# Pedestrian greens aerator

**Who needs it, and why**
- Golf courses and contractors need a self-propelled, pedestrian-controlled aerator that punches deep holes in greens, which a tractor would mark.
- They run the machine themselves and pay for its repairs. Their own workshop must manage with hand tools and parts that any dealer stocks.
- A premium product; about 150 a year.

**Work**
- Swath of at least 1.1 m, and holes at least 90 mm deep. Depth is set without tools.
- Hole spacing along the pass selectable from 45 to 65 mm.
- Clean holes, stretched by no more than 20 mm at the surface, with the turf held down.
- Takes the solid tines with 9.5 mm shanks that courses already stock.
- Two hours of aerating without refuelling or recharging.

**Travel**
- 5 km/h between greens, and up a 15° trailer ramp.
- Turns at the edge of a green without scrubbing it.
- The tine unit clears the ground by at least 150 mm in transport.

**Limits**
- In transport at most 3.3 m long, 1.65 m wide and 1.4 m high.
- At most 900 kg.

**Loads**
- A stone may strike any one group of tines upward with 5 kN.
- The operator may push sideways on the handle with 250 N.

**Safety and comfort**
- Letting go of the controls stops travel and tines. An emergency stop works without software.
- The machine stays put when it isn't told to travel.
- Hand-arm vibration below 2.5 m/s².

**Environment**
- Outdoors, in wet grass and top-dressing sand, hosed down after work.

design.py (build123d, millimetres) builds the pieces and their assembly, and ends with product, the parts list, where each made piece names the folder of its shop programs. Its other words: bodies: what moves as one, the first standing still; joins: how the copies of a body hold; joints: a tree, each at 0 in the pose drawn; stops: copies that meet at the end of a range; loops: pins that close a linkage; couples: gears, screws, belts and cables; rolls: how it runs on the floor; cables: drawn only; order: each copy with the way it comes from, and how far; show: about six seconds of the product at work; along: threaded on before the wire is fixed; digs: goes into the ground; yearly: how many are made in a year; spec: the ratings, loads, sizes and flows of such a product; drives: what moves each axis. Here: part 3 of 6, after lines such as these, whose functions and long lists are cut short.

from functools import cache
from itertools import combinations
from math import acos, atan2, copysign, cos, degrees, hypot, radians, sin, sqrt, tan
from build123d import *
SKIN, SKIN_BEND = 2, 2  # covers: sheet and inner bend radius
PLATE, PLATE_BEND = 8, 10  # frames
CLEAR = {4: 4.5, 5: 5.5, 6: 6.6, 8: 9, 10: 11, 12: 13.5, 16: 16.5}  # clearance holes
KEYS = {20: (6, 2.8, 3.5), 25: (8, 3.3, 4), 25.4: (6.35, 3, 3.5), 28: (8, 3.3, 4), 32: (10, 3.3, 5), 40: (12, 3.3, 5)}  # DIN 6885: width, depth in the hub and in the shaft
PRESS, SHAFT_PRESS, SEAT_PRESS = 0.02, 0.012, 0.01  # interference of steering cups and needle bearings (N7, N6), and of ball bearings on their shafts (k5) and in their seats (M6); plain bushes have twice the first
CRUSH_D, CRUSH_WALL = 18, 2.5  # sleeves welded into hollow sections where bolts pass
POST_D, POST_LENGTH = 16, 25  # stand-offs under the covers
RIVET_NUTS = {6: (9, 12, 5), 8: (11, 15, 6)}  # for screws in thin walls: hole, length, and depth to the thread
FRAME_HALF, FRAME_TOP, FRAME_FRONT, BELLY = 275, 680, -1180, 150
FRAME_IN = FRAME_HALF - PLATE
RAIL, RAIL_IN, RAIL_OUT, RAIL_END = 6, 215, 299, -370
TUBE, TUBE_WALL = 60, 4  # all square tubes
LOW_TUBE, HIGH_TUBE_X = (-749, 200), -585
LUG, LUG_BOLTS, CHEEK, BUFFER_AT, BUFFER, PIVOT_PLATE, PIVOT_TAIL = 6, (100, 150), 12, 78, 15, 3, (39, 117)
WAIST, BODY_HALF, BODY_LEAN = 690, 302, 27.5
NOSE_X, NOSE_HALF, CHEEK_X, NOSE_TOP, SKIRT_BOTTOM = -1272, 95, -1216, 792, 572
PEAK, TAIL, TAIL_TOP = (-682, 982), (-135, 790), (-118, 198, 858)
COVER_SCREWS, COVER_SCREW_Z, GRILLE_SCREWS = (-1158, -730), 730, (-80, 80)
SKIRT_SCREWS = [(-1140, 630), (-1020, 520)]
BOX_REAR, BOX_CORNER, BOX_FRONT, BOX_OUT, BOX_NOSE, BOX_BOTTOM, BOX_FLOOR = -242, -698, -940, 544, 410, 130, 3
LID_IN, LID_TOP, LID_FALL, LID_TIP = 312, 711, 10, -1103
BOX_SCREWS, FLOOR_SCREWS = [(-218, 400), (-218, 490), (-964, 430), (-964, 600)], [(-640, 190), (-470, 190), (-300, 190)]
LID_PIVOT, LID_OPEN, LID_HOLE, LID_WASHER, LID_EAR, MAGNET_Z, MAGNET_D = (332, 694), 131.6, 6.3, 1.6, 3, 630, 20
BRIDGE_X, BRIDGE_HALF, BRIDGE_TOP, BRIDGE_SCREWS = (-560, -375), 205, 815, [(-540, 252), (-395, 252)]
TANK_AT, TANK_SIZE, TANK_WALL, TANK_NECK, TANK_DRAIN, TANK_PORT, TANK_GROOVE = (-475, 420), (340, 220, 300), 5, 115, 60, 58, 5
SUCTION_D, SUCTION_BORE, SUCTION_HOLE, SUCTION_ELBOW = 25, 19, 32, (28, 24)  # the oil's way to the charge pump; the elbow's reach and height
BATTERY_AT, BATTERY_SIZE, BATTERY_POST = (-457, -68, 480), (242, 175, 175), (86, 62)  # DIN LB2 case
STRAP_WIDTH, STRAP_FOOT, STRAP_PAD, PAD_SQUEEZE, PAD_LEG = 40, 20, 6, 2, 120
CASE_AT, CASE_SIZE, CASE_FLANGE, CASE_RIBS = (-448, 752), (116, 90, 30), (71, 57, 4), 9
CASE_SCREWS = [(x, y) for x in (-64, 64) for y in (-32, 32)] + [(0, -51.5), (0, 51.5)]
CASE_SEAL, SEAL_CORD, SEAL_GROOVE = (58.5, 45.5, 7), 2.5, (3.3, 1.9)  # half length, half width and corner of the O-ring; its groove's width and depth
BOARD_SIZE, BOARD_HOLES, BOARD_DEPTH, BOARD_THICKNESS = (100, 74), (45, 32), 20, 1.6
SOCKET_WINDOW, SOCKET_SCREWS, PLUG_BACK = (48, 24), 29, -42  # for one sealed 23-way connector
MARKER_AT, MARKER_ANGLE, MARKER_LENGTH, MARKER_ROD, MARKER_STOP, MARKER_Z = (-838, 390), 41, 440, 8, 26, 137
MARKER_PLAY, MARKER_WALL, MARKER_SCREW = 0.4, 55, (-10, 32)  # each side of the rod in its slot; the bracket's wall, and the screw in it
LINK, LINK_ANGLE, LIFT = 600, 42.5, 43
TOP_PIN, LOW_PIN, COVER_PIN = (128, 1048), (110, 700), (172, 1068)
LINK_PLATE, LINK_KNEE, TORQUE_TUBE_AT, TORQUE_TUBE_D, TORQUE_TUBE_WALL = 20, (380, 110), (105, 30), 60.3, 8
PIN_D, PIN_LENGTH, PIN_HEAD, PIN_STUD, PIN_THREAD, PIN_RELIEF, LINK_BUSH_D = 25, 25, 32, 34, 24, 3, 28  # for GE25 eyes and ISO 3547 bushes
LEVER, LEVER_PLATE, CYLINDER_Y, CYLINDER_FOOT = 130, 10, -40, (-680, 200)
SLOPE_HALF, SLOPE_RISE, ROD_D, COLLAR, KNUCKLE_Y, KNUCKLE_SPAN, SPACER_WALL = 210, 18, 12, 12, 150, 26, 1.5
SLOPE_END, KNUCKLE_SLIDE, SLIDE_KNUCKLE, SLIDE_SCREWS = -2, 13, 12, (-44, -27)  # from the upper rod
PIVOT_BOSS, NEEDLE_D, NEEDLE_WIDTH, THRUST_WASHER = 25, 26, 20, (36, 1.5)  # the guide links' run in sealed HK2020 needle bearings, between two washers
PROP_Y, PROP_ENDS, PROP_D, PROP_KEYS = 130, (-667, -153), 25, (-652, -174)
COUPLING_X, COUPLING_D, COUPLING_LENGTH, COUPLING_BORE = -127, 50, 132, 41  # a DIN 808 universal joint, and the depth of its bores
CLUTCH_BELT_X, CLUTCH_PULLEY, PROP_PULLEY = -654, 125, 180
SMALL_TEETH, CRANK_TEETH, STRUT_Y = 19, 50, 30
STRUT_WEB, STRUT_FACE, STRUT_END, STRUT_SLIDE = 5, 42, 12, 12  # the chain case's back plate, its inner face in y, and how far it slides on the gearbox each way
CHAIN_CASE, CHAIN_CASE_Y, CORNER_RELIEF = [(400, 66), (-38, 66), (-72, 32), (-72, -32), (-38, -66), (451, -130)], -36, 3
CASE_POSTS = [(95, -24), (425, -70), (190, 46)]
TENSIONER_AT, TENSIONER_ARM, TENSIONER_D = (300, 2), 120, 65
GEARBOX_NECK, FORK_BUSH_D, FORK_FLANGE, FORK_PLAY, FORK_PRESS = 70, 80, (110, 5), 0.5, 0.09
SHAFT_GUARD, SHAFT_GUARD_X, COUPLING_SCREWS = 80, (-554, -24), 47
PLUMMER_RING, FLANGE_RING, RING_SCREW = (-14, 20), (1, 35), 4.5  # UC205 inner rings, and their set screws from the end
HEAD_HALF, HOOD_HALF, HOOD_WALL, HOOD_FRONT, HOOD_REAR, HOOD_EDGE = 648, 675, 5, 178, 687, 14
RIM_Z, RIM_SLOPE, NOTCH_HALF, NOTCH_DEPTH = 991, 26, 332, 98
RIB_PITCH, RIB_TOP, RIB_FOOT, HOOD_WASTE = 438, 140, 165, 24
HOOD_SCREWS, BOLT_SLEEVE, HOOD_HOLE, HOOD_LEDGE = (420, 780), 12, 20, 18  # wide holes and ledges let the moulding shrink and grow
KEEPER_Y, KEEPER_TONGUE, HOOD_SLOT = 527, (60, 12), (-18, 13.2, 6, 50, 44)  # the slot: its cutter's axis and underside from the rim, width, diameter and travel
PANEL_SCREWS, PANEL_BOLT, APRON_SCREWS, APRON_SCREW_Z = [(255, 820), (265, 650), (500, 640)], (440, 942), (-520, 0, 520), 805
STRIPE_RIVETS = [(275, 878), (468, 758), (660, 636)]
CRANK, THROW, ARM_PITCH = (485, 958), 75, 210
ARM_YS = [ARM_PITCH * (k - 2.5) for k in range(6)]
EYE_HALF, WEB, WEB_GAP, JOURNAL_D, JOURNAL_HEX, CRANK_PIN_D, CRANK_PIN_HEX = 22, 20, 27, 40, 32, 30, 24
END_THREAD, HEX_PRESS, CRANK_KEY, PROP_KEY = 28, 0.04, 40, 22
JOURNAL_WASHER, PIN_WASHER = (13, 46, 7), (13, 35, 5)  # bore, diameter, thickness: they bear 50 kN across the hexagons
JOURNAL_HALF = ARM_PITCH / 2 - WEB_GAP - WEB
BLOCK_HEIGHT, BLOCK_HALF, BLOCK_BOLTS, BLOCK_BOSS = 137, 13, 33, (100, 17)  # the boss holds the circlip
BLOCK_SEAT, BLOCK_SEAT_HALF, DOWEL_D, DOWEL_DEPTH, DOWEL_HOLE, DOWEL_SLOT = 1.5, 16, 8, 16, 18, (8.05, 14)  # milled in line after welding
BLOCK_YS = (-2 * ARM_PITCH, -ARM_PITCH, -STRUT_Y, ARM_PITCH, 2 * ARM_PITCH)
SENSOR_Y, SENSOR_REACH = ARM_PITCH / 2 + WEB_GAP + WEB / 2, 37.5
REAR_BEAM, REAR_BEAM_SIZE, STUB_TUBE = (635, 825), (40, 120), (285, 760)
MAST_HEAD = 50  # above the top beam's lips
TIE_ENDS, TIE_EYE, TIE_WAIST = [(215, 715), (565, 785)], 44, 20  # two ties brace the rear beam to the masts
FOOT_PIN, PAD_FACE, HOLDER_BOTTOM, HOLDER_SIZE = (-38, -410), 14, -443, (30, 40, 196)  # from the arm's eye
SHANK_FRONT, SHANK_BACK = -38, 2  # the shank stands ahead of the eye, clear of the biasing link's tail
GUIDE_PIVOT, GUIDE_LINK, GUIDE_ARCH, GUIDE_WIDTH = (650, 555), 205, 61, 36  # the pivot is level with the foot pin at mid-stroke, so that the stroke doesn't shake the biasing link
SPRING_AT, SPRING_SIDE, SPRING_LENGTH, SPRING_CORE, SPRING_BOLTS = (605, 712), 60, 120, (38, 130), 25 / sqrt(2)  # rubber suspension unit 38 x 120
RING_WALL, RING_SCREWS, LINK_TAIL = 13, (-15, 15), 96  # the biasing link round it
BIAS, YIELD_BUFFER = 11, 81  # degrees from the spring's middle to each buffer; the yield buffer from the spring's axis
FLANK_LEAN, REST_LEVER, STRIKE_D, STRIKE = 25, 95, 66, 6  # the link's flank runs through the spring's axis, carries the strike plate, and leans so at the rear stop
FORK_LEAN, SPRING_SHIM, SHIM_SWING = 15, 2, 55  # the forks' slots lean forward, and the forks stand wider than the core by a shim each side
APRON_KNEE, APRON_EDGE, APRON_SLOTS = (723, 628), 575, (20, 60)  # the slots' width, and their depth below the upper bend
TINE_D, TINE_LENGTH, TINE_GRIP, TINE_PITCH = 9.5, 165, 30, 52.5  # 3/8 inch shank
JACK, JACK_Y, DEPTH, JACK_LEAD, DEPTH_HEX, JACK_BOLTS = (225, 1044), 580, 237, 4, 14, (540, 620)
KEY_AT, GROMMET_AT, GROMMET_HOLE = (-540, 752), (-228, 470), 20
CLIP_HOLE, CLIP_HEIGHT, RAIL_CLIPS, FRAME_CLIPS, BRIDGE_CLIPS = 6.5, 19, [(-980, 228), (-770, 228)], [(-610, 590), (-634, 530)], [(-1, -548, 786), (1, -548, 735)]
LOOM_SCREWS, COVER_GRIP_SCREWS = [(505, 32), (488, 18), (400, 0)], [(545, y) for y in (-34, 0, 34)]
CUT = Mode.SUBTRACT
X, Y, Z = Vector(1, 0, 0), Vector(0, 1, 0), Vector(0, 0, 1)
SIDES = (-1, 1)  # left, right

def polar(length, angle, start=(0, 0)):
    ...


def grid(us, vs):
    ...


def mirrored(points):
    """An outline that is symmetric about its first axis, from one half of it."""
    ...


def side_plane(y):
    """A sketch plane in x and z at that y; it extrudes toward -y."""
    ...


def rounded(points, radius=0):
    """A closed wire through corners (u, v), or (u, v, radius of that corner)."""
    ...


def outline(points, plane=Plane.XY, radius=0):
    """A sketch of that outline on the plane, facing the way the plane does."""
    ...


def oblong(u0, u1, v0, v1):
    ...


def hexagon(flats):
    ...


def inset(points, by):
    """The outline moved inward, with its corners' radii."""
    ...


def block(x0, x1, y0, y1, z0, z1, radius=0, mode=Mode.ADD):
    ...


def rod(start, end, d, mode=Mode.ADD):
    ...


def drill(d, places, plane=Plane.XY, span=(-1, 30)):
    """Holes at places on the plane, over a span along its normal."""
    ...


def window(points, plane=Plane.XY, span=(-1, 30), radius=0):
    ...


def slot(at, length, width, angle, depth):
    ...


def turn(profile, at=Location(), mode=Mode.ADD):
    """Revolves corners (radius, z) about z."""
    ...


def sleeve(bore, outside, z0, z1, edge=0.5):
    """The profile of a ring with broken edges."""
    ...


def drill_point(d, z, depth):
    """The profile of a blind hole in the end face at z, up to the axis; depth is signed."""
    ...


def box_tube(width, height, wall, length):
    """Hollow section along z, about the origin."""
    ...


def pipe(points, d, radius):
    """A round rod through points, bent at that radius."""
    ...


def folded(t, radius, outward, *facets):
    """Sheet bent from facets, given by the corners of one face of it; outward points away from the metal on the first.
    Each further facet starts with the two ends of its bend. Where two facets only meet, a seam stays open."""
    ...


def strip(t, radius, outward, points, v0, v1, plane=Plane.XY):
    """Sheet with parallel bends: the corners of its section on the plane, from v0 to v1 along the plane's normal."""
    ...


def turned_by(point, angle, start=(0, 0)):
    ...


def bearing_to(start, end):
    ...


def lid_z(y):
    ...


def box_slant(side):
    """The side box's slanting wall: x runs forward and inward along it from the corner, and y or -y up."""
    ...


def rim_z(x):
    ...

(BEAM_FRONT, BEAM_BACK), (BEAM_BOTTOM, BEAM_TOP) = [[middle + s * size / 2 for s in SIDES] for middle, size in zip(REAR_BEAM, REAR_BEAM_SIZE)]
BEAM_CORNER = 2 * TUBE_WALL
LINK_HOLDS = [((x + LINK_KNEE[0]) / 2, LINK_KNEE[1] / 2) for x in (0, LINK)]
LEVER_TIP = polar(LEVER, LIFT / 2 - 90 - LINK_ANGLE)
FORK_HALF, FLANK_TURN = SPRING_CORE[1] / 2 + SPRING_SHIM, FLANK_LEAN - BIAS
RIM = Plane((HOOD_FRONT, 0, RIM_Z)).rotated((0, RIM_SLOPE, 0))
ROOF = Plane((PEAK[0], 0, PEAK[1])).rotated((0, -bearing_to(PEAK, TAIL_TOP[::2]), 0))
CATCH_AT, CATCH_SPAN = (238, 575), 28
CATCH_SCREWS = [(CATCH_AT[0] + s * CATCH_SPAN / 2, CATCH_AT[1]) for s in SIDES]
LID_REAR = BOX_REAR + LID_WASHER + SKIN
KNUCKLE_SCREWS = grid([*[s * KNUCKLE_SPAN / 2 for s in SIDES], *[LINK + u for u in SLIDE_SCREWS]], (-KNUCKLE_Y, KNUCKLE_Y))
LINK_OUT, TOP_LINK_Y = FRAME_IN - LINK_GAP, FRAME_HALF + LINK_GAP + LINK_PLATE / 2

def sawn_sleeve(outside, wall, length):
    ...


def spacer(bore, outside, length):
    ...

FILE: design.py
@cache
def make_grille():
    under = ROOF.offset(-SKIN)
    points = [tuple(under.from_local_coords((u, 0)))[::2] for u in (34, -2)]
    fall = bearing_to(PEAK, (-893, 787))
    face = Plane((points[1][0], 0, points[1][1]), x_dir=(*polar(1, fall)[:1], 0, polar(1, fall)[1]), z_dir=(polar(1, fall - 90)[0], 0, polar(1, fall - 90)[1]))
    with BuildPart() as p:
        add(strip(SKIN, SKIN_BEND, Z, [*points, polar(96, fall, points[1])], -124, 124, Plane.XZ))
        with BuildSketch(face):
            with Locations((51, 0)), GridLocations(0, 14, 1, 17):
                SlotOverall(74, 7)
        extrude(amount=-SKIN - 1, mode=CUT)
        drill(CLEAR[5], grid([18], GRILLE_SCREWS), under, (-3, 1))
    return p.part


@cache
def make_nose_skirt():
    top = WAIST - 2
    wall = lambda a, b: [(*a, top), (*a, SKIRT_BOTTOM), (*b, SKIRT_BOTTOM), (*b, top)]
    sides = [[(CHEEK_X, s * BODY_HALF, top), (CHEEK_X, s * BODY_HALF, SKIRT_BOTTOM), (CHEEK_X + 12, s * BODY_HALF, 548), (BOX_FRONT - 4, s * BODY_HALF, 400), (BOX_FRONT - 4, s * BODY_HALF, top)] for s in SIDES]
    with BuildPart() as p:
        add(folded(SKIN, SKIN_BEND, -X, wall((NOSE_X, -NOSE_HALF), (NOSE_X, NOSE_HALF)), *[wall((NOSE_X, s * NOSE_HALF), (CHEEK_X, s * BODY_HALF)) for s in SIDES], *sides))
        drill(CLEAR[6], SKIRT_SCREWS, Plane.XZ, (-400, 400))
    return p.part


def box_wall(side):
    at = lambda x, y, z: (x, side * y, z)
    top, chin = lambda y: lid_z(y) - 5, BOX_BOTTOM + BOX_CORNER - BOX_FRONT
    outer = [at(BOX_REAR, BOX_OUT, BOX_BOTTOM), at(BOX_REAR, BOX_OUT, top(BOX_OUT)), at(BOX_CORNER, BOX_OUT, top(BOX_OUT)), at(BOX_CORNER, BOX_OUT, BOX_BOTTOM)]
    face = FRAME_HALF + SKIN
    rear = [*outer[:2], at(BOX_REAR, LID_IN + 8, top(LID_IN + 8)), at(BOX_REAR, LID_IN + 8, 560), at(BOX_REAR, face, 520), at(BOX_REAR, face, 370), at(BOX_REAR, FRAME_HALF + 8, 360), at(BOX_REAR, FRAME_HALF + 8, BOX_BOTTOM)]
    slant = [*outer[2:], at(BOX_FRONT, BOX_NOSE, chin), at(BOX_FRONT, BOX_NOSE, top(BOX_NOSE))]
    front = [*slant[2:], at(BOX_FRONT, LID_IN + 8, top(LID_IN + 8)), at(BOX_FRONT, LID_IN + 8, 660), at(BOX_FRONT, face, 660), at(BOX_FRONT, face, chin)]
    flanges = [[*rear[4:6], at(BOX_REAR + 42, face, 370), at(BOX_REAR + 42, face, 520)], [*front[4:], at(BOX_FRONT - 42, face, chin), at(BOX_FRONT - 42, face, 660)]]
    wall = box_slant(side)
    with BuildPart() as p:
        add(folded(SKIN, SKIN_BEND, Y * side, outer, rear, slant, front, *flanges))
        window([(u, side * z) for u, z in ((195, 590), (178, 524), (66, 494), (36, 540), (50, 560))], wall, (-3, 1), 6)  # a hand reaches under the lid
        drill(CLEAR[6], [(u, side * z) for u, z in CATCH_SCREWS], wall, (-3, 1))
        drill(MAGNET_D + 0.5, [(CATCH_AT[0], side * MAGNET_Z)], wall, (-3, 1))
        for x in (BOX_FRONT, BOX_REAR):  # an ear for the lid's pivot, and room round it for the lid's edge
            window([(side * (LID_PIVOT[0] + u), LID_PIVOT[1] + v, *r) for u, v, *r in ((20, 5.6), (-19.8, 12.6, 9), (8.6, -28), (-30, -28), (-30, 30), (20, 30))], Plane.YZ.offset(x), (-3, 3))
            drill(LID_HOLE, [(side * LID_PIVOT[0], LID_PIVOT[1])], Plane.YZ.offset(x), (-3, 3))
        drill(CLEAR[8], BOX_SCREWS, side_plane(side * FRAME_HALF), (-3, 3))
    return p.part


@cache
def make_left_box_wall():
    return box_wall(-1)


@cache
def make_right_box_wall():
    return box_wall(1)


def box_floor(side):
    at = lambda x, y, z: (x, side * y, z)
    rear, out, rise = BOX_REAR - SKIN, BOX_OUT - SKIN, BOX_CORNER - BOX_FRONT - 6
    base = [at(rear, FRAME_HALF, BOX_BOTTOM), at(BOX_CORNER, FRAME_HALF, BOX_BOTTOM), at(BOX_CORNER, out - 1, BOX_BOTTOM), at(BOX_CORNER + 10, out, BOX_BOTTOM), at(rear - 4, out, BOX_BOTTOM), at(rear, out - 4, BOX_BOTTOM)]
    slope = [at(BOX_CORNER, FRAME_HALF + 10, BOX_BOTTOM), base[2], at(BOX_CORNER - rise, BOX_NOSE + 0.5, BOX_BOTTOM + rise), at(BOX_CORNER - rise, FRAME_HALF + 10, BOX_BOTTOM + rise)]
    flange = [base[0], at(BOX_CORNER + 14, FRAME_HALF, BOX_BOTTOM), at(BOX_CORNER + 14, FRAME_HALF, 215), at(rear, FRAME_HALF, 215)]
    with BuildPart() as p:
        add(folded(BOX_FLOOR, 3, -Z, base, slope, flange))
        drill(CLEAR[8], FLOOR_SCREWS, side_plane(side * FRAME_HALF), (-4, 4))
        drill(CLEAR[8], [(TANK_AT[0] + s * (TANK_SIZE[0] / 2 + STRAP_FOOT), side * TANK_AT[1]) for s in SIDES], span=(BOX_BOTTOM - 1, BOX_BOTTOM + 4))
    return p.part


@cache
def make_left_box_floor():
    return box_floor(-1)


@cache
def make_right_box_floor():
    return box_floor(1)


def box_lid(side):
    wall = box_slant(side).offset(SKIN)
    along = lambda x: wall.origin + wall.x_dir * ((x - wall.origin.X) / wall.x_dir.X)
    on_top = lambda x, y: Vector(x, y, lid_z(abs(y)))
    rear, out = LID_REAR, side * (BOX_OUT + SKIN)
    knee = wall.origin + wall.x_dir * ((out - wall.origin.Y) / wall.x_dir.Y)
    top = [on_top(rear, side * LID_IN), on_top(rear, out), on_top(knee.X, out), on_top(LID_TIP, along(LID_TIP).Y), on_top(LID_TIP, side * LID_IN)]
    down, seam = lambda p, z: Vector(p.X, p.Y, z), top[2] + (top[3] - top[2]).normalized() * SKIN
    skirts = [[top[0], top[1], down(top[1], 590), down(top[0], 620)], [top[1], top[2], down(top[2], 522), down(top[1], 590)], [seam, top[3], down(top[3], 676), down(seam, 522)]]
    with BuildPart() as p:
        add(folded(SKIN, SKIN_BEND, Z, top, *skirts))
        drill(LID_HOLE, [(side * LID_PIVOT[0], LID_PIVOT[1])], Plane.YZ.offset(rear), (-3, 1))
    return p.part


@cache
def make_left_lid():
    return box_lid(-1)


@cache
def make_right_lid():
    return box_lid(1)


@cache
def make_lid_ear():
    """The lid's front pivot; x runs down the lid's slope."""
    top = (lid_z(LID_PIVOT[0]) - LID_PIVOT[1]) * cos(radians(LID_FALL)) - SKIN
    with BuildPart() as p:
        extrude(outline([(-16, top), (-10, -10, 10), (10, -10, 10), (16, top)], Plane.XY.offset(-LID_EAR / 2)), LID_EAR)
        drill(LID_HOLE, [(0, 0)], span=(-LID_EAR, LID_EAR))
    return p.part


@cache
def make_bridge():
    """Stands over the battery and carries the electrics."""
    foot, leg = FRAME_TOP + RAIL, BRIDGE_HALF - SKIN
    section = [(-272, foot), (-leg, foot), (-leg, BRIDGE_TOP), (leg, BRIDGE_TOP), (leg, foot), (272, foot)]
    left, right = side_plane(-BRIDGE_HALF), side_plane(BRIDGE_HALF)
    with BuildPart() as p:
        add(strip(SKIN, SKIN_BEND, -Z, section, *BRIDGE_X, Plane.YZ))
        drill(CLEAR[6], [(x, s * y) for x, y in BRIDGE_SCREWS for s in SIDES], span=(foot - 1, foot + 3))
        drill(CLEAR[5], [(CASE_AT[0] + u, CASE_AT[1] + v) for u, v in CASE_SCREWS], left, (-3, 1))
        drill(3.2, [(CASE_AT[0] + s * SOCKET_SCREWS, CASE_AT[1]) for s in SIDES], left, (-3, 1))
        drill(19.2, [KEY_AT], left, (-3, 1))
        for side, x, z in BRIDGE_CLIPS:
            drill(CLIP_HOLE, [(x, z)], side_plane(side * BRIDGE_HALF), (-3, 3))
        drill(CLEAR[5], [(CASE_AT[0] + s * 52, CASE_AT[1]) for s in SIDES], right, (-1, 3))
        for wall, (a, b), r in ((left, [size / 2 for size in SOCKET_WINDOW], 4), (right, (42, 33), 8)):  # the controller's socket; the fuse box's leads
            window(oblong(CASE_AT[0] - a, CASE_AT[0] + a, CASE_AT[1] - b, CASE_AT[1] + b), wall, (-3, 3), r)
    return p.part


@cache
def make_controller_case():
    """The bridge's leg is its back, at z = 0, with an O-ring between them."""
    (length, width, height), wall, (x, y, r), (groove, depth) = CASE_SIZE, 3, CASE_SEAL, SEAL_GROOVE
    posts = grid([s * BOARD_HOLES[0] for s in SIDES], [s * BOARD_HOLES[1] for s in SIDES])
    lands = [outline(oblong(-x - by, x + by, -y - by, y + by), radius=r + by) for by in (groove / 2, -groove / 2)]
    with BuildPart() as p:
        block(-length / 2, length / 2, -width / 2, width / 2, 0, height, 6)
        fillet(p.edges().group_by(Axis.Z)[-1], 3)
        block(-CASE_FLANGE[0], CASE_FLANGE[0], -CASE_FLANGE[1], CASE_FLANGE[1], 0, CASE_FLANGE[2], 6)
        with Locations((0, 0, height)), GridLocations(11, 0, CASE_RIBS, 1):
            Box(3, width - 16, 3, align=(Align.CENTER, Align.CENTER, Align.MIN))
        block(wall - length / 2, length / 2 - wall, wall - width / 2, width / 2 - wall, 0, height - wall, 3, CUT)
        extrude(lands[0] - lands[1], depth, mode=CUT)
        for post in posts:
            rod((*post, BOARD_DEPTH), (*post, height - wall), 7)
        drill(2.3, posts, span=(BOARD_DEPTH - 1, height - 1.2))
        drill(CLEAR[5], CASE_SCREWS)
    return p.part


@cache
def make_controller_board():
    with BuildPart() as p:
        block(-BOARD_SIZE[0] / 2, BOARD_SIZE[0] / 2, -BOARD_SIZE[1] / 2, BOARD_SIZE[1] / 2, 0, BOARD_THICKNESS)
        drill(3.2, grid([s * BOARD_HOLES[0] for s in SIDES], [s * BOARD_HOLES[1] for s in SIDES]))
    return p.part


def tank_body(wall=0):
    """The tank as it leaves the mould, or the room inside it."""
    length, width, height = TANK_SIZE
    with BuildPart() as p:
        block(wall - length / 2, length / 2 - wall, wall - width / 2, width / 2 - wall, wall, height - wall)
        fillet(p.edges(), 25 - wall)
        edge = STRAP_WIDTH / 2 + 0.2 + wall * 0.77
        window(mirrored([(height - TANK_GROOVE - wall, edge), (height + 11 - wall, edge + 4)]), Plane((0, 0, 0), x_dir=Z, z_dir=X), (-length, length))  # the strap lies in this groove
    return p.part


@cache
def make_tank():
    with BuildPart() as p:
        add(tank_body())
        add(tank_body(TANK_WALL), mode=CUT)
        for x, y, d in ((TANK_NECK, TANK_PORT, 50), (TANK_NECK, -TANK_PORT, SUCTION_HOLE), (TANK_DRAIN, -TANK_PORT, 20)):  # filler; oil suction or fuel gauge; oil return or fuel pipe
            drill(d, [(-x, y)], span=(TANK_SIZE[2] - 10, TANK_SIZE[2] + 1))
    return p.part


def strap(length, height, room):
    a, b = length / 2 + room, length / 2 + STRAP_FOOT
    with BuildPart() as p:
        add(strip(SKIN, SKIN_BEND, -Z, [(-b - 12, 0), (-a, 0), (-a, height), (a, height), (a, 0), (b + 12, 0)], -STRAP_WIDTH / 2, STRAP_WIDTH / 2, Plane.XZ))
        drill(CLEAR[8], [(-b, 0), (b, 0)], span=(-1, 3))
    return p.part


@cache
def make_tank_strap():
    return strap(TANK_SIZE[0], TANK_SIZE[2] - TANK_GROOVE + STRAP_PAD - PAD_SQUEEZE, STRAP_PAD - PAD_SQUEEZE)


@cache
def make_strap_pad():
    """Lines the strap's top and legs, and takes up the tank's tolerance and swell; drawn as thick as it is sold."""
    end, top, half = TANK_SIZE[0] / 2 - PAD_SQUEEZE, TANK_SIZE[2] - TANK_GROOVE - PAD_SQUEEZE, STRAP_WIDTH / 2
    with BuildPart() as p:
        block(-end - STRAP_PAD, end + STRAP_PAD, -half, half, top - PAD_LEG, top + STRAP_PAD)
        fillet(p.edges().filter_by(Axis.Y).group_by(Axis.Z)[-1], SKIN_BEND)
        add(Solid.make_box(2 * end, STRAP_WIDTH, PAD_LEG, Plane((-end, -half, top - PAD_LEG))), mode=CUT)
    return p.part


@cache
def make_battery_strap():
    return strap(BATTERY_SIZE[0], BATTERY_SIZE[2], 0.2)

def marker_bracket(side):
    """Hangs from the box's sloping floor; the origin is on the marker's pivot, at the underside."""
    under = lambda x: BOX_BOTTOM + BOX_CORNER - (MARKER_AT[0] + x) - (MARKER_Z + 7)
    at = lambda x, y, z: (x, side * y, z)
    foot = [at(-42, -MARKER_WALL, 0), at(42, -MARKER_WALL, 0), at(42, 22, 0), at(24, 40, 0), at(-24, 40, 0), at(-42, 22, 0)]
    with BuildPart() as p:
        add(folded(5, 6, -Z, foot, [foot[0], foot[1], at(42, -MARKER_WALL, under(42)), at(-42, -MARKER_WALL, under(-42))]))
        drill(10.3, [(0, 0)])
        drill(8, [MARKER_SCREW], side_plane(-side * MARKER_WALL), (-6, 6))
        short = degrees(MARKER_PLAY / MARKER_STOP)  # so that the rod meets the slot's ends after a quarter turn
        ends = [(*polar(MARKER_STOP, 180 - side * a), 0) for a in (short, 45, 90 - short)]
        extrude(Face(Wire([Edge.make_three_point_arc(*ends)]).offset_2d(MARKER_ROD / 2 + MARKER_PLAY)), 5, dir=Z, mode=CUT)
    return p.part


@cache
def make_left_marker_bracket():
    return marker_bracket(-1)


@cache
def make_right_marker_bracket():
    return marker_bracket(1)


@cache
def make_marker_plate():
    with BuildPart() as p:
        extrude(outline(mirrored([(-20, 20, 18), (85, 12, 8)])), 5)
        drill(10.3, [(0, 0)])
        window(oblong(MARKER_STOP - 4.5, MARKER_STOP + 16, -4.3, 4.3), radius=2)
    return p.part


MARKER_BEND = 12
MARKER_PATH = [(MARKER_STOP, 0, 24), (MARKER_STOP, 0, -4), (110, 0, -4), (MARKER_LENGTH, 0, -38)]
MARKER_WAY = (Vector(MARKER_PATH[3]) - Vector(MARKER_PATH[2])).normalized()


@cache
def make_marker_rod():
    """Its bent-up end runs in the bracket's slot, which stops it both ways."""
    with BuildPart() as p:
        add(pipe(MARKER_PATH, MARKER_ROD, MARKER_BEND))
    return p.part


# ---------------------------------------------------------------- lift
@cache
def make_lower_link():
    with BuildPart() as p:
        with BuildLine(mode=Mode.PRIVATE) as line:
            FilletPolyline((0, 0), LINK_KNEE, (LINK, 0), radius=150)
        extrude(Face(line.wire().offset_2d(34)), LINK_PLATE, dir=Z)
        drill(LINK_BUSH_D, [(0, 0), (LINK, 0)])
        drill(CLEAR[6], LINK_HOLDS)  # for the screws that hold it while it is bored
    return p.part


@cache
def make_torque_tube():
    half = LINK_OUT - LINK_PLATE
    with BuildPart() as p:
        turn(sleeve(TORQUE_TUBE_D - 2 * TORQUE_TUBE_WALL, TORQUE_TUBE_D, -half, half, 0))
    return p.part


@cache
def make_lift_lever():
    with BuildPart() as p:
        with BuildSketch():
            with Locations(TORQUE_TUBE_AT):
                Circle(48)
            with Locations(LEVER_TIP):
                Circle(24)
            span, way = hypot(LEVER_TIP[0] - TORQUE_TUBE_AT[0], LEVER_TIP[1] - TORQUE_TUBE_AT[1]), bearing_to(TORQUE_TUBE_AT, LEVER_TIP)
            flare = degrees(acos((48 - 24) / span))
            add(outline([polar(48, way + flare, TORQUE_TUBE_AT), polar(24, way + flare, LEVER_TIP), polar(24, way - flare, LEVER_TIP), polar(48, way - flare, TORQUE_TUBE_AT)]))
        extrude(amount=LEVER_PLATE)
        drill(TORQUE_TUBE_D + 0.4, [TORQUE_TUBE_AT])
        drill(12.5, [LEVER_TIP])
    return p.part


@cache
def make_lift_pin():
    """The shoulder is at z = 0, with the M16 stud below it."""
    r, top = PIN_D / 2 - 0.04, PIN_LENGTH + 8
    with BuildPart() as p:
        run = PIN_THREAD - PIN_STUD
        turn([(0, -PIN_STUD), (6.5, -PIN_STUD), (8, 1.5 - PIN_STUD), (8, run), (6.5, run), (6.5, run + PIN_RELIEF), (8, run + PIN_RELIEF), (8, 0), (r - 0.5, 0), (r, 0.5), (r, PIN_LENGTH), (0, PIN_LENGTH)])
        extrude(outline(hexagon(PIN_HEAD), Plane.XY.offset(PIN_LENGTH)), top - PIN_LENGTH)
    return p.part


@cache
def make_sloping_cover():
    """From its lower rod along x; y is across."""
    top = [(x, y, SLOPE_RISE) for x, y in oblong(-20, LINK + SLOPE_END, -SLOPE_HALF, SLOPE_HALF)]
    flanges = [[(16, s * SLOPE_HALF, SLOPE_RISE), (LINK - 16, s * SLOPE_HALF, SLOPE_RISE), (LINK - 40, s * SLOPE_HALF, -27), (40, s * SLOPE_HALF, -27)] for s in SIDES]
    with BuildPart() as p:
        add(folded(SKIN, SKIN_BEND, Z, top, *flanges))
        drill(CLEAR[5], KNUCKLE_SCREWS)
        drill(CLEAR[6], COVER_GRIP_SCREWS)
    return p.part


@cache
def make_knuckle():
    with BuildPart() as p:
        block(-20, 20, SLOPE_RISE - SKIN - 30, SLOPE_RISE - SKIN, -15, 15)
        drill(ROD_D + 0.2, [(0, 0)], span=(-16, 16))
        drill(5, [(s * KNUCKLE_SPAN / 2, 0) for s in SIDES], Plane.XZ, (-20, 20))
    return p.part


@cache
def make_slide_knuckle():
    """The upper rod, at the origin, runs in its slot."""
    top, end = SLOPE_RISE - SKIN, KNUCKLE_SLIDE + 14
    with BuildPart() as p:
        extrude(outline([(SLIDE_SCREWS[0] - 8, -14, 3), (end, -14, 10), (end, 11.5, 10), (SLOPE_END + 4.5, 11.5), (SLOPE_END, top), (SLIDE_SCREWS[0] - 8, top)]), SLIDE_KNUCKLE)
        slot((0, 0), 2 * KNUCKLE_SLIDE + ROD_D + 0.4, ROD_D + 0.4, 0, SLIDE_KNUCKLE)
        drill(5, [(u, SLIDE_KNUCKLE / 2) for u in SLIDE_SCREWS], Plane.XZ, (-20, 20))
    return p.part


def tapped_rod(section, length, thread, depth):
    with BuildPart() as p:
        extrude(section, length)
        turn([(0, 0), *drill_point(thread, 0, depth)], mode=CUT)
        turn([(0, length), *drill_point(thread, length, -depth)], mode=CUT)
    return p.part


@cache
def make_cover_rod():
    with BuildPart() as p:
        rod((0, 0, -FRAME_HALF), (0, 0, FRAME_HALF), ROD_D)
    return p.part


@cache
def make_rod_spacer():
    with BuildPart() as p:
        turn(sleeve(16 - 2 * SPACER_WALL, 16, 0, FRAME_IN - KNUCKLE_Y - 15.5 - COLLAR, 0))
    return p.part


# ---------------------------------------------------------------- drive line
@cache
def make_prop_shaft():
    length = PROP_ENDS[1] - PROP_ENDS[0]
    with BuildPart() as p:
        rod((0, 0, 0), (0, 0, length), PROP_D)
        turn([(0, 0), *drill_point(12, 0, 32)], mode=CUT)
        with BuildSketch(Plane.YZ.offset(PROP_D / 2 - KEYS[PROP_D][2])):
            with Locations([(0, x - PROP_ENDS[0]) for x in PROP_KEYS]):
                SlotOverall(PROP_KEY, KEYS[PROP_D][0], rotation=90)
        extrude(amount=5, mode=CUT)
    return p.part


@cache
def make_prop_spacer():
    return spacer(PROP_D + 0.2, 33, HIGH_TUBE_X + PLUMMER_RING[0] - CLUTCH_BELT_X - 14)


@cache
def make_shaft_guard():
    """Shuts in the propeller shaft and its coupling, from the rear belt wall to the gearbox; a key reaches the coupling's screws from above."""
    with BuildPart() as p:
        box_tube(SHAFT_GUARD, SHAFT_GUARD, SKIN, SHAFT_GUARD_X[1] - SHAFT_GUARD_X[0])
        drill(11, [(0, COUPLING_X + s * COUPLING_SCREWS - sum(SHAFT_GUARD_X) / 2) for s in SIDES], Plane.YZ, (-SHAFT_GUARD, 0))
    return p.part


@cache
def make_strut_web():
    """The back of the chain case: it hangs on the crankshaft, and its fork slides on the gearbox's neck, which is the origin."""
    (_, top), shoulder, _, _, hip, foot = CHAIN_CASE
    r = FORK_BUSH_D / 2 + 0.2
    fork = mirrored([(-60, r + 4), (-57, r), (STRUT_SLIDE + r, r, r)])
    with BuildPart() as p:
        extrude(outline([(foot[0], top), shoulder, *fork, hip, foot]), STRUT_WEB)
        drill(CLEAR[10], [(TENSIONER_AT[0] - TENSIONER_ARM, TENSIONER_AT[1])])
    return p.part


@cache
def make_strut_end():
    with BuildPart() as p:
        block(-50, 50, -22, 15, 0, STRUT_END, 3)
        drill(CLEAR[12], [(s * BLOCK_BOLTS, 0) for s in SIDES])
    return p.part


@cache
def make_fork_bush():
    """Pressed onto the gearbox's neck; its flange keeps the fork on."""
    bore, r, (flange, t), seat = (GEARBOX_NECK - FORK_PRESS) / 2, FORK_BUSH_D / 2, FORK_FLANGE, STRUT_WEB + 2 * FORK_PLAY
    with BuildPart() as p:
        turn([(bore + 1, 0), (r - 0.5, 0), (r, 0.5), (r, seat), (flange / 2 - 0.5, seat), (flange / 2, seat + 0.5), (flange / 2, seat + t - 0.5), (flange / 2 - 0.5, seat + t),
              (bore + 0.5, seat + t), (bore, seat + t - 0.5), (bore, 1)])
    return p.part


@cache
def make_chain_case():
    """A pan over the chain, the small sprocket and the tensioner; its open end lies inside the head."""
    wall = -CHAIN_CASE_Y + SKIN
    ends = [(polar(CORNER_RELIEF, bearing_to(a, b), a), polar(CORNER_RELIEF, bearing_to(b, a), b)) for a, b in zip(CHAIN_CASE, CHAIN_CASE[1:])]
    rims = [[(*a, wall), (*b, wall), (*b, -STRUT_FACE), (*a, -STRUT_FACE)] for a, b in ends]
    with BuildPart() as p:
        add(folded(SKIN, SKIN_BEND, Z, [(*corner, wall) for corner in [*CHAIN_CASE, (CHAIN_CASE[-1][0], 0)]], *rims))
        drill(CLEAR[6], CASE_POSTS, span=(wall - 3, wall + 1))
    return p.part


@cache
def make_case_post():
    length = STRUT_FACE - CHAIN_CASE_Y
    with BuildPart() as p:
        rod((0, 0, 0), (0, 0, length), POST_D)
        turn([(0, length), *drill_point(6, length, -16)], mode=CUT)
    return p.part


# ---------------------------------------------------------------- head frame and its covers
BEAM_Z = CRANK[1] + BLOCK_HEIGHT - BLOCK_SEAT
BLOCK_SEATS = [(y - BLOCK_SEAT_HALF, (0 if y == -STRUT_Y else y) + BLOCK_SEAT_HALF) for y in BLOCK_YS]  # the middle one also makes room for the chain


@cache
def make_head_side():
    with BuildPart() as p:
        extrude(outline([(195, 610), (195, 1090), (330, 1175), (500, 1175), (558, 1160), (BEAM_BACK - 3, BEAM_TOP + 8), (664, 853), (664, 665), (520, 600), (250, 600)], radius=12), PLATE)
        window([(350, 690), (350, 1050), (520, 1050), (570, 800), (550, 690)], radius=30)
        drill(28, [JACK])
    return p.part


@cache
def make_mast():
    """Its head reaches over the top beam's front lip and fills the channel, which the crank would twist."""
    front, back, lip, floor = CRANK[0] - 65, CRANK[0] + 65, BEAM_Z + 60, BEAM_Z + PLATE
    near, far = front + PLATE + 0.2, back - PLATE - 0.2
    channel = [(front, BEAM_Z + 18), (front, lip), (near, lip), (near, floor, PLATE_BEND), (far, floor, PLATE_BEND), (far, lip)]
    edge = [(78, 700, 20), (98, 662, 20), (150, 662, 20), (330, 715, 20), (345, 1000, 40), (front - 30, BEAM_Z + 18, 30), *channel, (CRANK[0] - 15, lip + MAST_HEAD, 60), (350, lip + MAST_HEAD, 60),
            (200, 1086, 20), (102, 1086, 25), (90, 1030, 25), (160, 960, 40), (160, 790, 40)]
    with BuildPart() as p:
        extrude(outline(edge), PLATE)
        drill(CLEAR[16], [TOP_PIN, LOW_PIN, TIE_ENDS[0]])
        drill(ROD_D + 0.3, [COVER_PIN])
        drill(22, [JACK])
    return p.part


def top_beam_blank():
    """As it is bent and welded in."""
    half = HEAD_HALF - PLATE
    with BuildPart() as p:
        add(strip(PLATE, PLATE_BEND, -X, [(-65, 60), (-65, 0), (65, 0), (65, 60)], -half, half, Plane.XZ))
        drill(CLEAR[12], grid([s * BLOCK_BOLTS for s in SIDES], BLOCK_YS), span=(-1, PLATE + 1))
        drill(12.5, [(0, SENSOR_Y)])
    return p.part


@cache
def make_top_beam():
    """Seats and dowel slots line up the bearing blocks, and let each find its own place along the crankshaft."""
    with BuildPart() as p:
        add(top_beam_blank())
        for (y0, y1), y in zip(BLOCK_SEATS, BLOCK_YS):
            block(-65, 65, y0, y1, -1, BLOCK_SEAT, mode=CUT)
            slot((0, y), DOWEL_SLOT[1], DOWEL_SLOT[0], 90, PLATE)
    return p.part


@cache
def make_rear_beam():
    with BuildPart() as p:
        box_tube(*REAR_BEAM_SIZE, TUBE_WALL, 2 * (HEAD_HALF - PLATE))
        drill(RIVET_NUTS[8][0], [(HOOD_SCREWS[1] - REAR_BEAM[1], s * HOOD_SCREWS[0]) for s in SIDES], Plane.YZ, (0, TUBE))
        drill(RIVET_NUTS[6][0], [(APRON_SCREW_Z - REAR_BEAM[1], y) for y in APRON_SCREWS], Plane.YZ, (0, TUBE))
        drill(8, [(SPRING_AT[1] + YIELD_BUFFER - REAR_BEAM[1], y) for y in ARM_YS], Plane.YZ, (-TUBE, 0))
    return p.part


@cache
def make_tie_lug():
    """Round the rear beam's lower corner, in the mast's plane."""
    (x, z), e, tip, heel = TIE_ENDS[1], TIE_EYE / 2, BEAM_TOP - BEAM_CORNER, BEAM_BACK - BEAM_CORNER
    seat = [(BEAM_FRONT - 8, tip, 4), (BEAM_FRONT, tip), (BEAM_FRONT, BEAM_BOTTOM, BEAM_CORNER - 1), (heel, BEAM_BOTTOM), (heel, BEAM_BOTTOM - 8, 4)]
    with BuildPart() as p:
        extrude(outline([*seat, (x - e, BEAM_BOTTOM - 8, 25), (x - e, z + e / 2, 25)]), PLATE)
        drill(CLEAR[16], [(x, z)])
    return p.part


@cache
def make_beam_tie():
    """Takes the biasing links' forces from the rear beam to the mast. Its waist lets the beam twist. It passes under the crank, and is bolted in after it."""
    length, e, w = (Vector(*TIE_ENDS[1]) - Vector(*TIE_ENDS[0])).length, TIE_EYE / 2, TIE_WAIST / 2
    edge = [(-e, e, e - 2), (e / 2, e, 40), (length / 2, w, 600), (length - e / 2, e, 40), (length + e, e, e - 2)]
    with BuildPart() as p:
        extrude(outline([*edge, *[(x, -y, radius) for x, y, radius in edge[::-1]]]), PLATE)
        drill(CLEAR[16] + 1, [(0, 0), (length, 0)])
    return p.part


STUB_MIDDLE = (FRAME_HALF + HEAD_HALF - PLATE) / 2


@cache
def make_stub_tube():
    with BuildPart() as p:
        box_tube(TUBE, TUBE, TUBE_WALL, HEAD_HALF - PLATE - FRAME_HALF)
        drill(CRUSH_D, [(0, y - STUB_MIDDLE) for y in JACK_BOLTS], Plane.YZ, (-TUBE, TUBE))
    return p.part


@cache
def make_panel_stay():
    with BuildPart() as p:
        block(FRAME_HALF - PANEL_BOLT[0], 20, -18, 18, -PLATE / 2, PLATE / 2)
        drill(8, [(0, 0)], span=(-PLATE, PLATE))
    return p.part


@cache
def make_hood_sleeve():
    """Takes the screw's load off the plastic."""
    return sawn_sleeve(BOLT_SLEEVE, SPACER_WALL, HOOD_REAR - BEAM_BACK - SKIN)


def head_panel(side):
    at = lambda x, y, z: (x, side * y, z)
    top, corner = rim_z(HOOD_FRONT + 3), HOOD_FRONT + 27
    front = [at(HOOD_FRONT, HOOD_HALF - 20, top), at(HOOD_FRONT, HOOD_HALF - 20, 436), at(HOOD_FRONT, 366, 490), at(HOOD_FRONT, 350, 750), at(HOOD_FRONT, FRAME_HALF + 5, 750), at(HOOD_FRONT, FRAME_HALF + 5, top)]
    bevel = [*front[:2], at(corner, HOOD_HALF, 425), at(corner, HOOD_HALF, rim_z(corner + 2))]
    flank = [*bevel[2:], at(corner + 8, HOOD_HALF, rim_z(corner + 8)), *[at(x, HOOD_HALF, z) for x, z in ((HOOD_REAR, rim_z(HOOD_REAR)), (663, 548), (460, 522), (470, 460))]]
    ledge = [at(x, y, rim_z(x)) for x, y in ((corner + 16, HOOD_HALF), (HOOD_REAR - 6, HOOD_HALF), (HOOD_REAR - 6, HOOD_HALF - HOOD_LEDGE), (corner + 16, HOOD_HALF - HOOD_LEDGE))]
    with BuildPart() as p:
        add(folded(SKIN, SKIN_BEND, -X, front, bevel, flank, ledge))
        drill(CLEAR[6], PANEL_SCREWS, side_plane(side * HOOD_HALF), (-3, 3))
        drill(4.1, STRIPE_RIVETS, side_plane(side * HOOD_HALF), (-3, 3))
        drill(CLEAR[8], [(side * PANEL_BOLT[0], PANEL_BOLT[1])], Plane.YZ.offset(HOOD_FRONT))
    return p.part


@cache
def make_left_head_panel():
    return head_panel(-1)


@cache
def make_right_head_panel():
    return head_panel(1)


@cache
def make_stripe():
    with BuildPart() as p:
        extrude(outline([(250, rim_z(250)), (HOOD_REAR, rim_z(HOOD_REAR)), (672, 617), (257, 877)], radius=2), SKIN)
        drill(4.1, STRIPE_RIVETS)
    return p.part


@cache
def make_hood_keeper():
    """On the panel's front; its tongue, parallel to the rim, holds the hood down by a slot."""
    (width, length), top = KEEPER_TONGUE, 20
    plate = [(x, y, 0) for x, y in ((-105, -20), (105, -20), (105, top - 6), (width / 2, top - 6), (width / 2, top), (-width / 2, top), (-width / 2, top - 6), (-105, top - 6))]
    reach, drop = polar(length, -RIM_SLOPE)
    with BuildPart() as p:
        add(folded(SKIN, SKIN_BEND, -Z, plate, [plate[4], plate[5], (-width / 2, top + drop, reach), (width / 2, top + drop, reach)]))
    return p.part


@cache
def make_apron():
    """Slopes back, clear of the biasing links and their stops; its slots pass the spring lugs."""
    half, (width, depth) = HEAD_HALF - PLATE - 8, APRON_SLOTS
    slope = Plane((BEAM_BACK, 0, BEAM_BOTTOM), x_dir=Y, z_dir=(BEAM_BOTTOM - APRON_KNEE[1], 0, APRON_KNEE[0] - BEAM_BACK))
    with BuildPart() as p:
        add(strip(SKIN, SKIN_BEND, -X, [(BEAM_BACK, APRON_SCREW_Z + 18), (BEAM_BACK, BEAM_BOTTOM), APRON_KNEE, (APRON_KNEE[0], APRON_EDGE)], -half, half, Plane.XZ))
        for y in [arm + s * (FORK_HALF + PLATE / 2) for arm in ARM_YS for s in SIDES]:
            window(oblong(y - width / 2, y + width / 2, -depth, 100), slope, (-10, 40), 4)
        drill(CLEAR[6], [(y, APRON_SCREW_Z) for y in APRON_SCREWS], Plane.YZ.offset(BEAM_BACK))
        drill(CLEAR[8], [(s * HOOD_SCREWS[0], HOOD_SCREWS[1]) for s in SIDES], Plane.YZ.offset(BEAM_BACK))
    return p.part


def hood_profile(rib):
    """Front wall, slope, roof, a facet parallel to the rim, and the back, from a valley (0) to a rib (1); it runs on past the rim, for trimming."""
    front, back = (302 + 4 * rib, 1241 + 29 * rib), (500 + 5 * rib, 1225 + 30 * rib)
    return [(HOOD_FRONT, RIM_Z - HOOD_WASTE, 0), (HOOD_FRONT, 1152, 24), (*front, 30), (*back, 80), (*polar(75 + 3 * rib, -RIM_SLOPE, back), 36), (HOOD_REAR, 810, 120), (HOOD_REAR, rim_z(HOOD_REAR) - HOOD_WASTE, 0)]


def hood_body(wall=0):
    """The hood as it leaves the mould, or the room inside it: three ribs run over its roof."""
    rows = [(HOOD_HALF - HOOD_EDGE + (HOOD_EDGE - wall) * cos(radians(a)), inset(hood_profile(0), HOOD_EDGE - (HOOD_EDGE - wall) * sin(radians(a)))) for a in (0, 30, 60, 90)]
    flank = [(RIB_FOOT + 5 - 0.2 * wall, 0), (RIB_FOOT - 3 - 0.42 * wall, 0.12), (RIB_TOP + 3 - 0.42 * wall, 0.88), (RIB_TOP - 5 - 0.2 * wall, 1)]
    steps = [*[(RIB_PITCH + y, rib) for y, rib in flank], *[(RIB_PITCH - y, rib) for y, rib in flank[::-1]], *flank]
    rows += [(y, inset(hood_profile(rib), wall)) for y, rib in steps]
    rows += [(-y, profile) for y, profile in rows[::-1]]
    return RIM.to_local_coords(Solid.make_loft([side_plane(y) * rounded([*[(*q[0][:2], 0) for q in [profile[:1]]], *profile[1:]]) for y, profile in rows], ruled=True).clean())


NOTCH_RADIUS = 9
HOOD_NOTCHES = [(-70, 20, -NOTCH_HALF, NOTCH_HALF, NOTCH_DEPTH), (1, 38, -HOOD_HALF - 20, -HOOD_HALF + 22, 86)]  # for the links; for the depth crank


@cache
def make_hood():
    """Drawn on its rim."""
    with BuildPart() as p:
        add(hood_body())
        add(hood_body(HOOD_WALL), mode=CUT)
        split(bisect_by=Plane.XY)
        for x0, x1, y0, y1, depth in HOOD_NOTCHES:
            block(x0, x1, y0, y1, -1, depth, NOTCH_RADIUS, CUT)
        for side in SIDES:
            rod(*[RIM.to_local_coords(Vector(HOOD_REAR + dx, side * HOOD_SCREWS[0], HOOD_SCREWS[1])) for dx in (2, -8)], HOOD_HOLE, CUT)
        x, low, width, cutter, travel = HOOD_SLOT
        with BuildSketch(Plane.XY.offset(low)):
            with Locations([(x, side * KEEPER_Y) for side in SIDES]):
                SlotCenterToCenter(travel, cutter, rotation=90)
        extrude(amount=width, mode=CUT)
    return p.part


# ---------------------------------------------------------------- crankshaft and tine arms
DRAFT, CAST_STOCK, PAD_HEIGHT, PAD_HALF = 1.5, 2.5, 48, 68
SEAT_D, SEAT_HALF, SEAT_SHOULDER, SEAT_GROOVE = 80 - SEAT_PRESS, 9, 70, (83.5, 2.65)  # a 6208, and a DIN 472 circlip
NEEDLE_SEAT = NEEDLE_D - PRESS
EYE_D, EYE_SEAT, EYE_SHOULDER, RING_GROOVE = 62 - SEAT_PRESS, 16, 56, (65, 2.15)  # two 6206, and a DIN 472 circlip


def drafted(sketch, half, mode=Mode.ADD):
    """Cast on both sides of the parting at z = 0."""
    for way in SIDES:
        extrude(sketch, way * half, taper=DRAFT, mode=mode)


def drafted_boss(at, d, half):
    top = d / 2 - half * tan(radians(DRAFT))
    turn([(0, -half), (top, -half), (d / 2, 0), (top, half), (0, half)], Pos(*at))


def cast_hole(d, half):
    mouth = d / 2 + half * tan(radians(2 * DRAFT))
    turn([(0, -half), (mouth, -half), (d / 2, 0), (mouth, half), (0, half)], mode=CUT)


def recess(points, floor, face):
    for way in SIDES:
        pocket = Solid.extrude_taper(outline(points, Plane.XY.offset(way * floor), 5), Z * (way * (face - floor + 1)), -10)
        add(pocket.fillet(2.5, pocket.edges().group_by(Axis.Z)[0 if way > 0 else -1]), mode=CUT)


def block_casting(stock=0):
    """The bearing block as cast; its foot looks along x."""
    with BuildPart() as p:
        drafted(outline(mirrored([(-53, 53, 52), (70, 53, 40), (BLOCK_HEIGHT + stock, 50)])), BLOCK_HALF)
        recess(oblong(58, 96, -30, 30), 6, BLOCK_HALF)
        r, top = BLOCK_BOSS[0] / 2, BLOCK_BOSS[1]
        turn([(0, 0), (r + 2.3, 0), (r + 2.3, BLOCK_HALF), (r, BLOCK_HALF, 2), (r - (top - BLOCK_HALF) * tan(radians(2 * DRAFT)), top), (0, top)])
        cast_hole(SEAT_SHOULDER - 6, BLOCK_BOSS[1])
    return p.part


@cache
def make_bearing_block():
    with BuildPart() as p:
        add(block_casting(CAST_STOCK))
        split(bisect_by=Plane.YZ.offset(BLOCK_HEIGHT), keep=Keep.BOTTOM)
        r, (groove, width), face = SEAT_D / 2, SEAT_GROOVE, BLOCK_BOSS[1]
        turn([(0, -BLOCK_HALF), (SEAT_SHOULDER / 2, -BLOCK_HALF), (SEAT_SHOULDER / 2, -SEAT_HALF), (r, -SEAT_HALF), (r, SEAT_HALF), (groove / 2, SEAT_HALF), (groove / 2, SEAT_HALF + width), (r, SEAT_HALF + width),
              (r, face - 1), (r + 1, face), (0, face)], mode=CUT)
        for side in SIDES:
            turn([(0, 0), *drill_point(12, 0, -END_THREAD)], Plane((BLOCK_HEIGHT, side * BLOCK_BOLTS, 0), z_dir=X).location, CUT)
        turn([(0, 0), *drill_point(DOWEL_D, 0, -DOWEL_HOLE)], Plane((BLOCK_HEIGHT, 0, 0), z_dir=X).location, CUT)
    return p.part


def hex_ended(d, half, flats, ends):
    """A shaft with an M12 hole at each end, and chamfered hexagons that are pressed into the webs in a timing jig; an end without a hexagon stops short of its spacer's face."""
    reach = [s * (half + WEB - 0.5 if s in ends else half - 0.5) for s in SIDES]
    lead = flats / 2 - 0.5
    with BuildPart() as p:
        turn([(0, max(reach[0], -half)), *sleeve(0, d + SHAFT_PRESS, max(reach[0], -half), min(reach[1], half))[1:5], (0, min(reach[1], half))])
        for s, end in zip(SIDES, reach):
            if s in ends:
                extrude(outline(hexagon(flats + HEX_PRESS), Plane.XY.offset(s * half)), end - s * half)
                turn([(lead, end), (lead + 4, end), (lead + 4, end - s * 4)], mode=CUT)
            turn([(0, end), *drill_point(12, end, -s * END_THREAD)], mode=CUT)
    return p.part


@cache
def make_journal():
    return hex_ended(JOURNAL_D, JOURNAL_HALF, JOURNAL_HEX, SIDES)


@cache
def make_sprocket_journal():
    with BuildPart() as p:
        add(make_journal())
        with BuildSketch(Plane.YZ.offset(JOURNAL_D / 2 - KEYS[JOURNAL_D][2])):
            SlotOverall(CRANK_KEY, KEYS[JOURNAL_D][0], rotation=90)
        extrude(amount=6, mode=CUT)
    return p.part


@cache
def make_crank_pin():
    return hex_ended(CRANK_PIN_D, WEB_GAP, CRANK_PIN_HEX, SIDES)


@cache
def make_end_pin():
    return hex_ended(CRANK_PIN_D, WEB_GAP, CRANK_PIN_HEX, (-1,))


@cache
def make_crank_web(thickness=WEB):
    with BuildPart() as p:
        extrude(outline(mirrored([(THROW + 30, 28, 26), (0, 42, 30), (-62, 80, 10), (-100, 32, 60)]), Plane.XY.offset(-thickness / 2)), thickness)
        window(hexagon(JOURNAL_HEX), span=(-WEB, WEB))
        window([(THROW + u, v) for u, v in hexagon(CRANK_PIN_HEX)], span=(-WEB, WEB))
    return p.part


@cache
def make_journal_washer():
    return spacer(*JOURNAL_WASHER)


@cache
def make_journal_spacer():
    return spacer(JOURNAL_D + 0.2, 50, JOURNAL_HALF - 9)


@cache
def make_web_spacer():
    return spacer(JOURNAL_D + 0.2, 50, JOURNAL_HALF - STRUT_Y - 9)


@cache
def make_pin_spacer():
    return spacer(CRANK_PIN_D + 0.2, 38, WEB_GAP - 16)


def arm_casting(stock=0):
    """The tine arm as cast, hanging from its eye along -y."""
    shank = [(SHANK_FRONT, -10), (SHANK_FRONT, -300, 60), (FOOT_PIN[0] - 15, FOOT_PIN[1] + 17, 15), (FOOT_PIN[0] - 7, FOOT_PIN[1] - 17, 15), (SHANK_BACK, HOLDER_BOTTOM + 6), (SHANK_BACK, -15)]
    with BuildPart() as p:
        drafted(outline(shank), 10)
        recess(oblong(SHANK_FRONT + 13.5, SHANK_BACK - 13.5, -300, -62), 6, 10)
        drafted_boss((0, 0), 86, EYE_HALF)
        drafted_boss(FOOT_PIN, 46, PIVOT_BOSS / 2 + stock)
        drafted(outline(oblong(-5, PAD_FACE + stock + 1, HOLDER_BOTTOM, HOLDER_BOTTOM + PAD_HEIGHT)), PAD_HALF)
        cast_hole(EYE_SHOULDER - 6, EYE_HALF)
    return p.part


@cache
def make_tine_arm():
    with BuildPart() as p:
        add(arm_casting(CAST_STOCK))
        block(PAD_FACE, 30, HOLDER_BOTTOM - 5, HOLDER_BOTTOM + PAD_HEIGHT + 5, -PAD_HALF, PAD_HALF, mode=CUT)
        for way in SIDES:
            rod((*FOOT_PIN, way * PIVOT_BOSS / 2), (*FOOT_PIN, way * 20), 50, CUT)
        r, (groove, width) = EYE_D / 2, RING_GROOVE
        turn([(0, -EYE_HALF), (EYE_SHOULDER / 2, -EYE_HALF), (EYE_SHOULDER / 2, -EYE_SEAT), (r, -EYE_SEAT), (r, EYE_SEAT), (groove / 2, EYE_SEAT), (groove / 2, EYE_SEAT + width), (r, EYE_SEAT + width),
              (r, EYE_HALF - 1), (r + 1, EYE_HALF), (0, EYE_HALF)], mode=CUT)
        drill(NEEDLE_SEAT, [FOOT_PIN], span=(-20, 20))
        drill(10, [(HOLDER_BOTTOM + HOLDER_SIZE[1] / 2, s * TINE_PITCH) for s in SIDES], Plane.YZ, (-10, 20))
    return p.part


@cache
def make_guide_link():
    """Arches over the tine holder, and runs straight under the strike plate; the origin is on the arm's foot pin."""
    with BuildPart() as p:
        with BuildLine(mode=Mode.PRIVATE) as line:
            FilletPolyline((0, 0), (4, GUIDE_ARCH), (88, GUIDE_ARCH), (GUIDE_LINK - 55, 0), (GUIDE_LINK, 0), radius=40)
        extrude(Face(line.wire().offset_2d(GUIDE_WIDTH / 2)), PLATE, dir=Z)
        drill(12.3, [(0, 0), (GUIDE_LINK, 0)])
    return p.part


@cache
def make_biasing_link():
    """Hangs on its rubber spring, whose tube two set screws press against the far side of the ring; the origin is on the spring's axis.
    The crank would sweep the buried tines rearward faster than the machine drives on, so the link swings forward and leaves them standing in their holes;
    the spring swings it back in time for the next stroke. Only past that swing does its tail meet the yield buffer, or its strike plate the rest buffer."""
    (x, y), inner = (GUIDE_PIVOT[0] - SPRING_AT[0], GUIDE_PIVOT[1] - SPRING_AT[1]), SPRING_SIDE / 2
    out, stop, ring = inner + RING_WALL, BEAM_FRONT - BUFFER - SPRING_AT[0], Plane.XY.rotated((0, 0, -FORK_LEAN))
    turned = lambda angle, *points: [(*turned_by((u, v), angle), r) for u, v, r in points]
    front, back = turned(-FORK_LEAN, (-out, -out, 15)), turned(-FORK_LEAN, (18 - out, out, 3), (out, out, 15), (out, -out, 15))
    tail = turned(BIAS, (stop - 10, LINK_TAIL, 4), (stop, LINK_TAIL, 3), (stop, YIELD_BUFFER - 20, 0))
    u, v = turned_by((x, y), -FLANK_TURN)
    flank = turned(FLANK_TURN, (0, STRIKE_D / 2 + 4 - REST_LEVER, 3), (0, v + 30, 6), (u + 25, v + 25, 24), (u + 25, v - 25, 24), (u - 21, v - 25, 24))
    with BuildPart() as p:
        extrude(outline([*front, *tail, *back, *flank], Plane.XY.offset(-PIVOT_BOSS / 2)), PIVOT_BOSS)
        window(oblong(-inner - 0.3, inner + 0.3, -inner, inner + 0.6), ring, (-20, 20), 4)
        drill(NEEDLE_SEAT, [(x, y)], span=(-20, 20))
        drill(8, [(u, 0) for u in RING_SCREWS], Plane((0, 0, 0), x_dir=ring.x_dir, z_dir=ring.y_dir), (inner, out + 1))
    return p.part
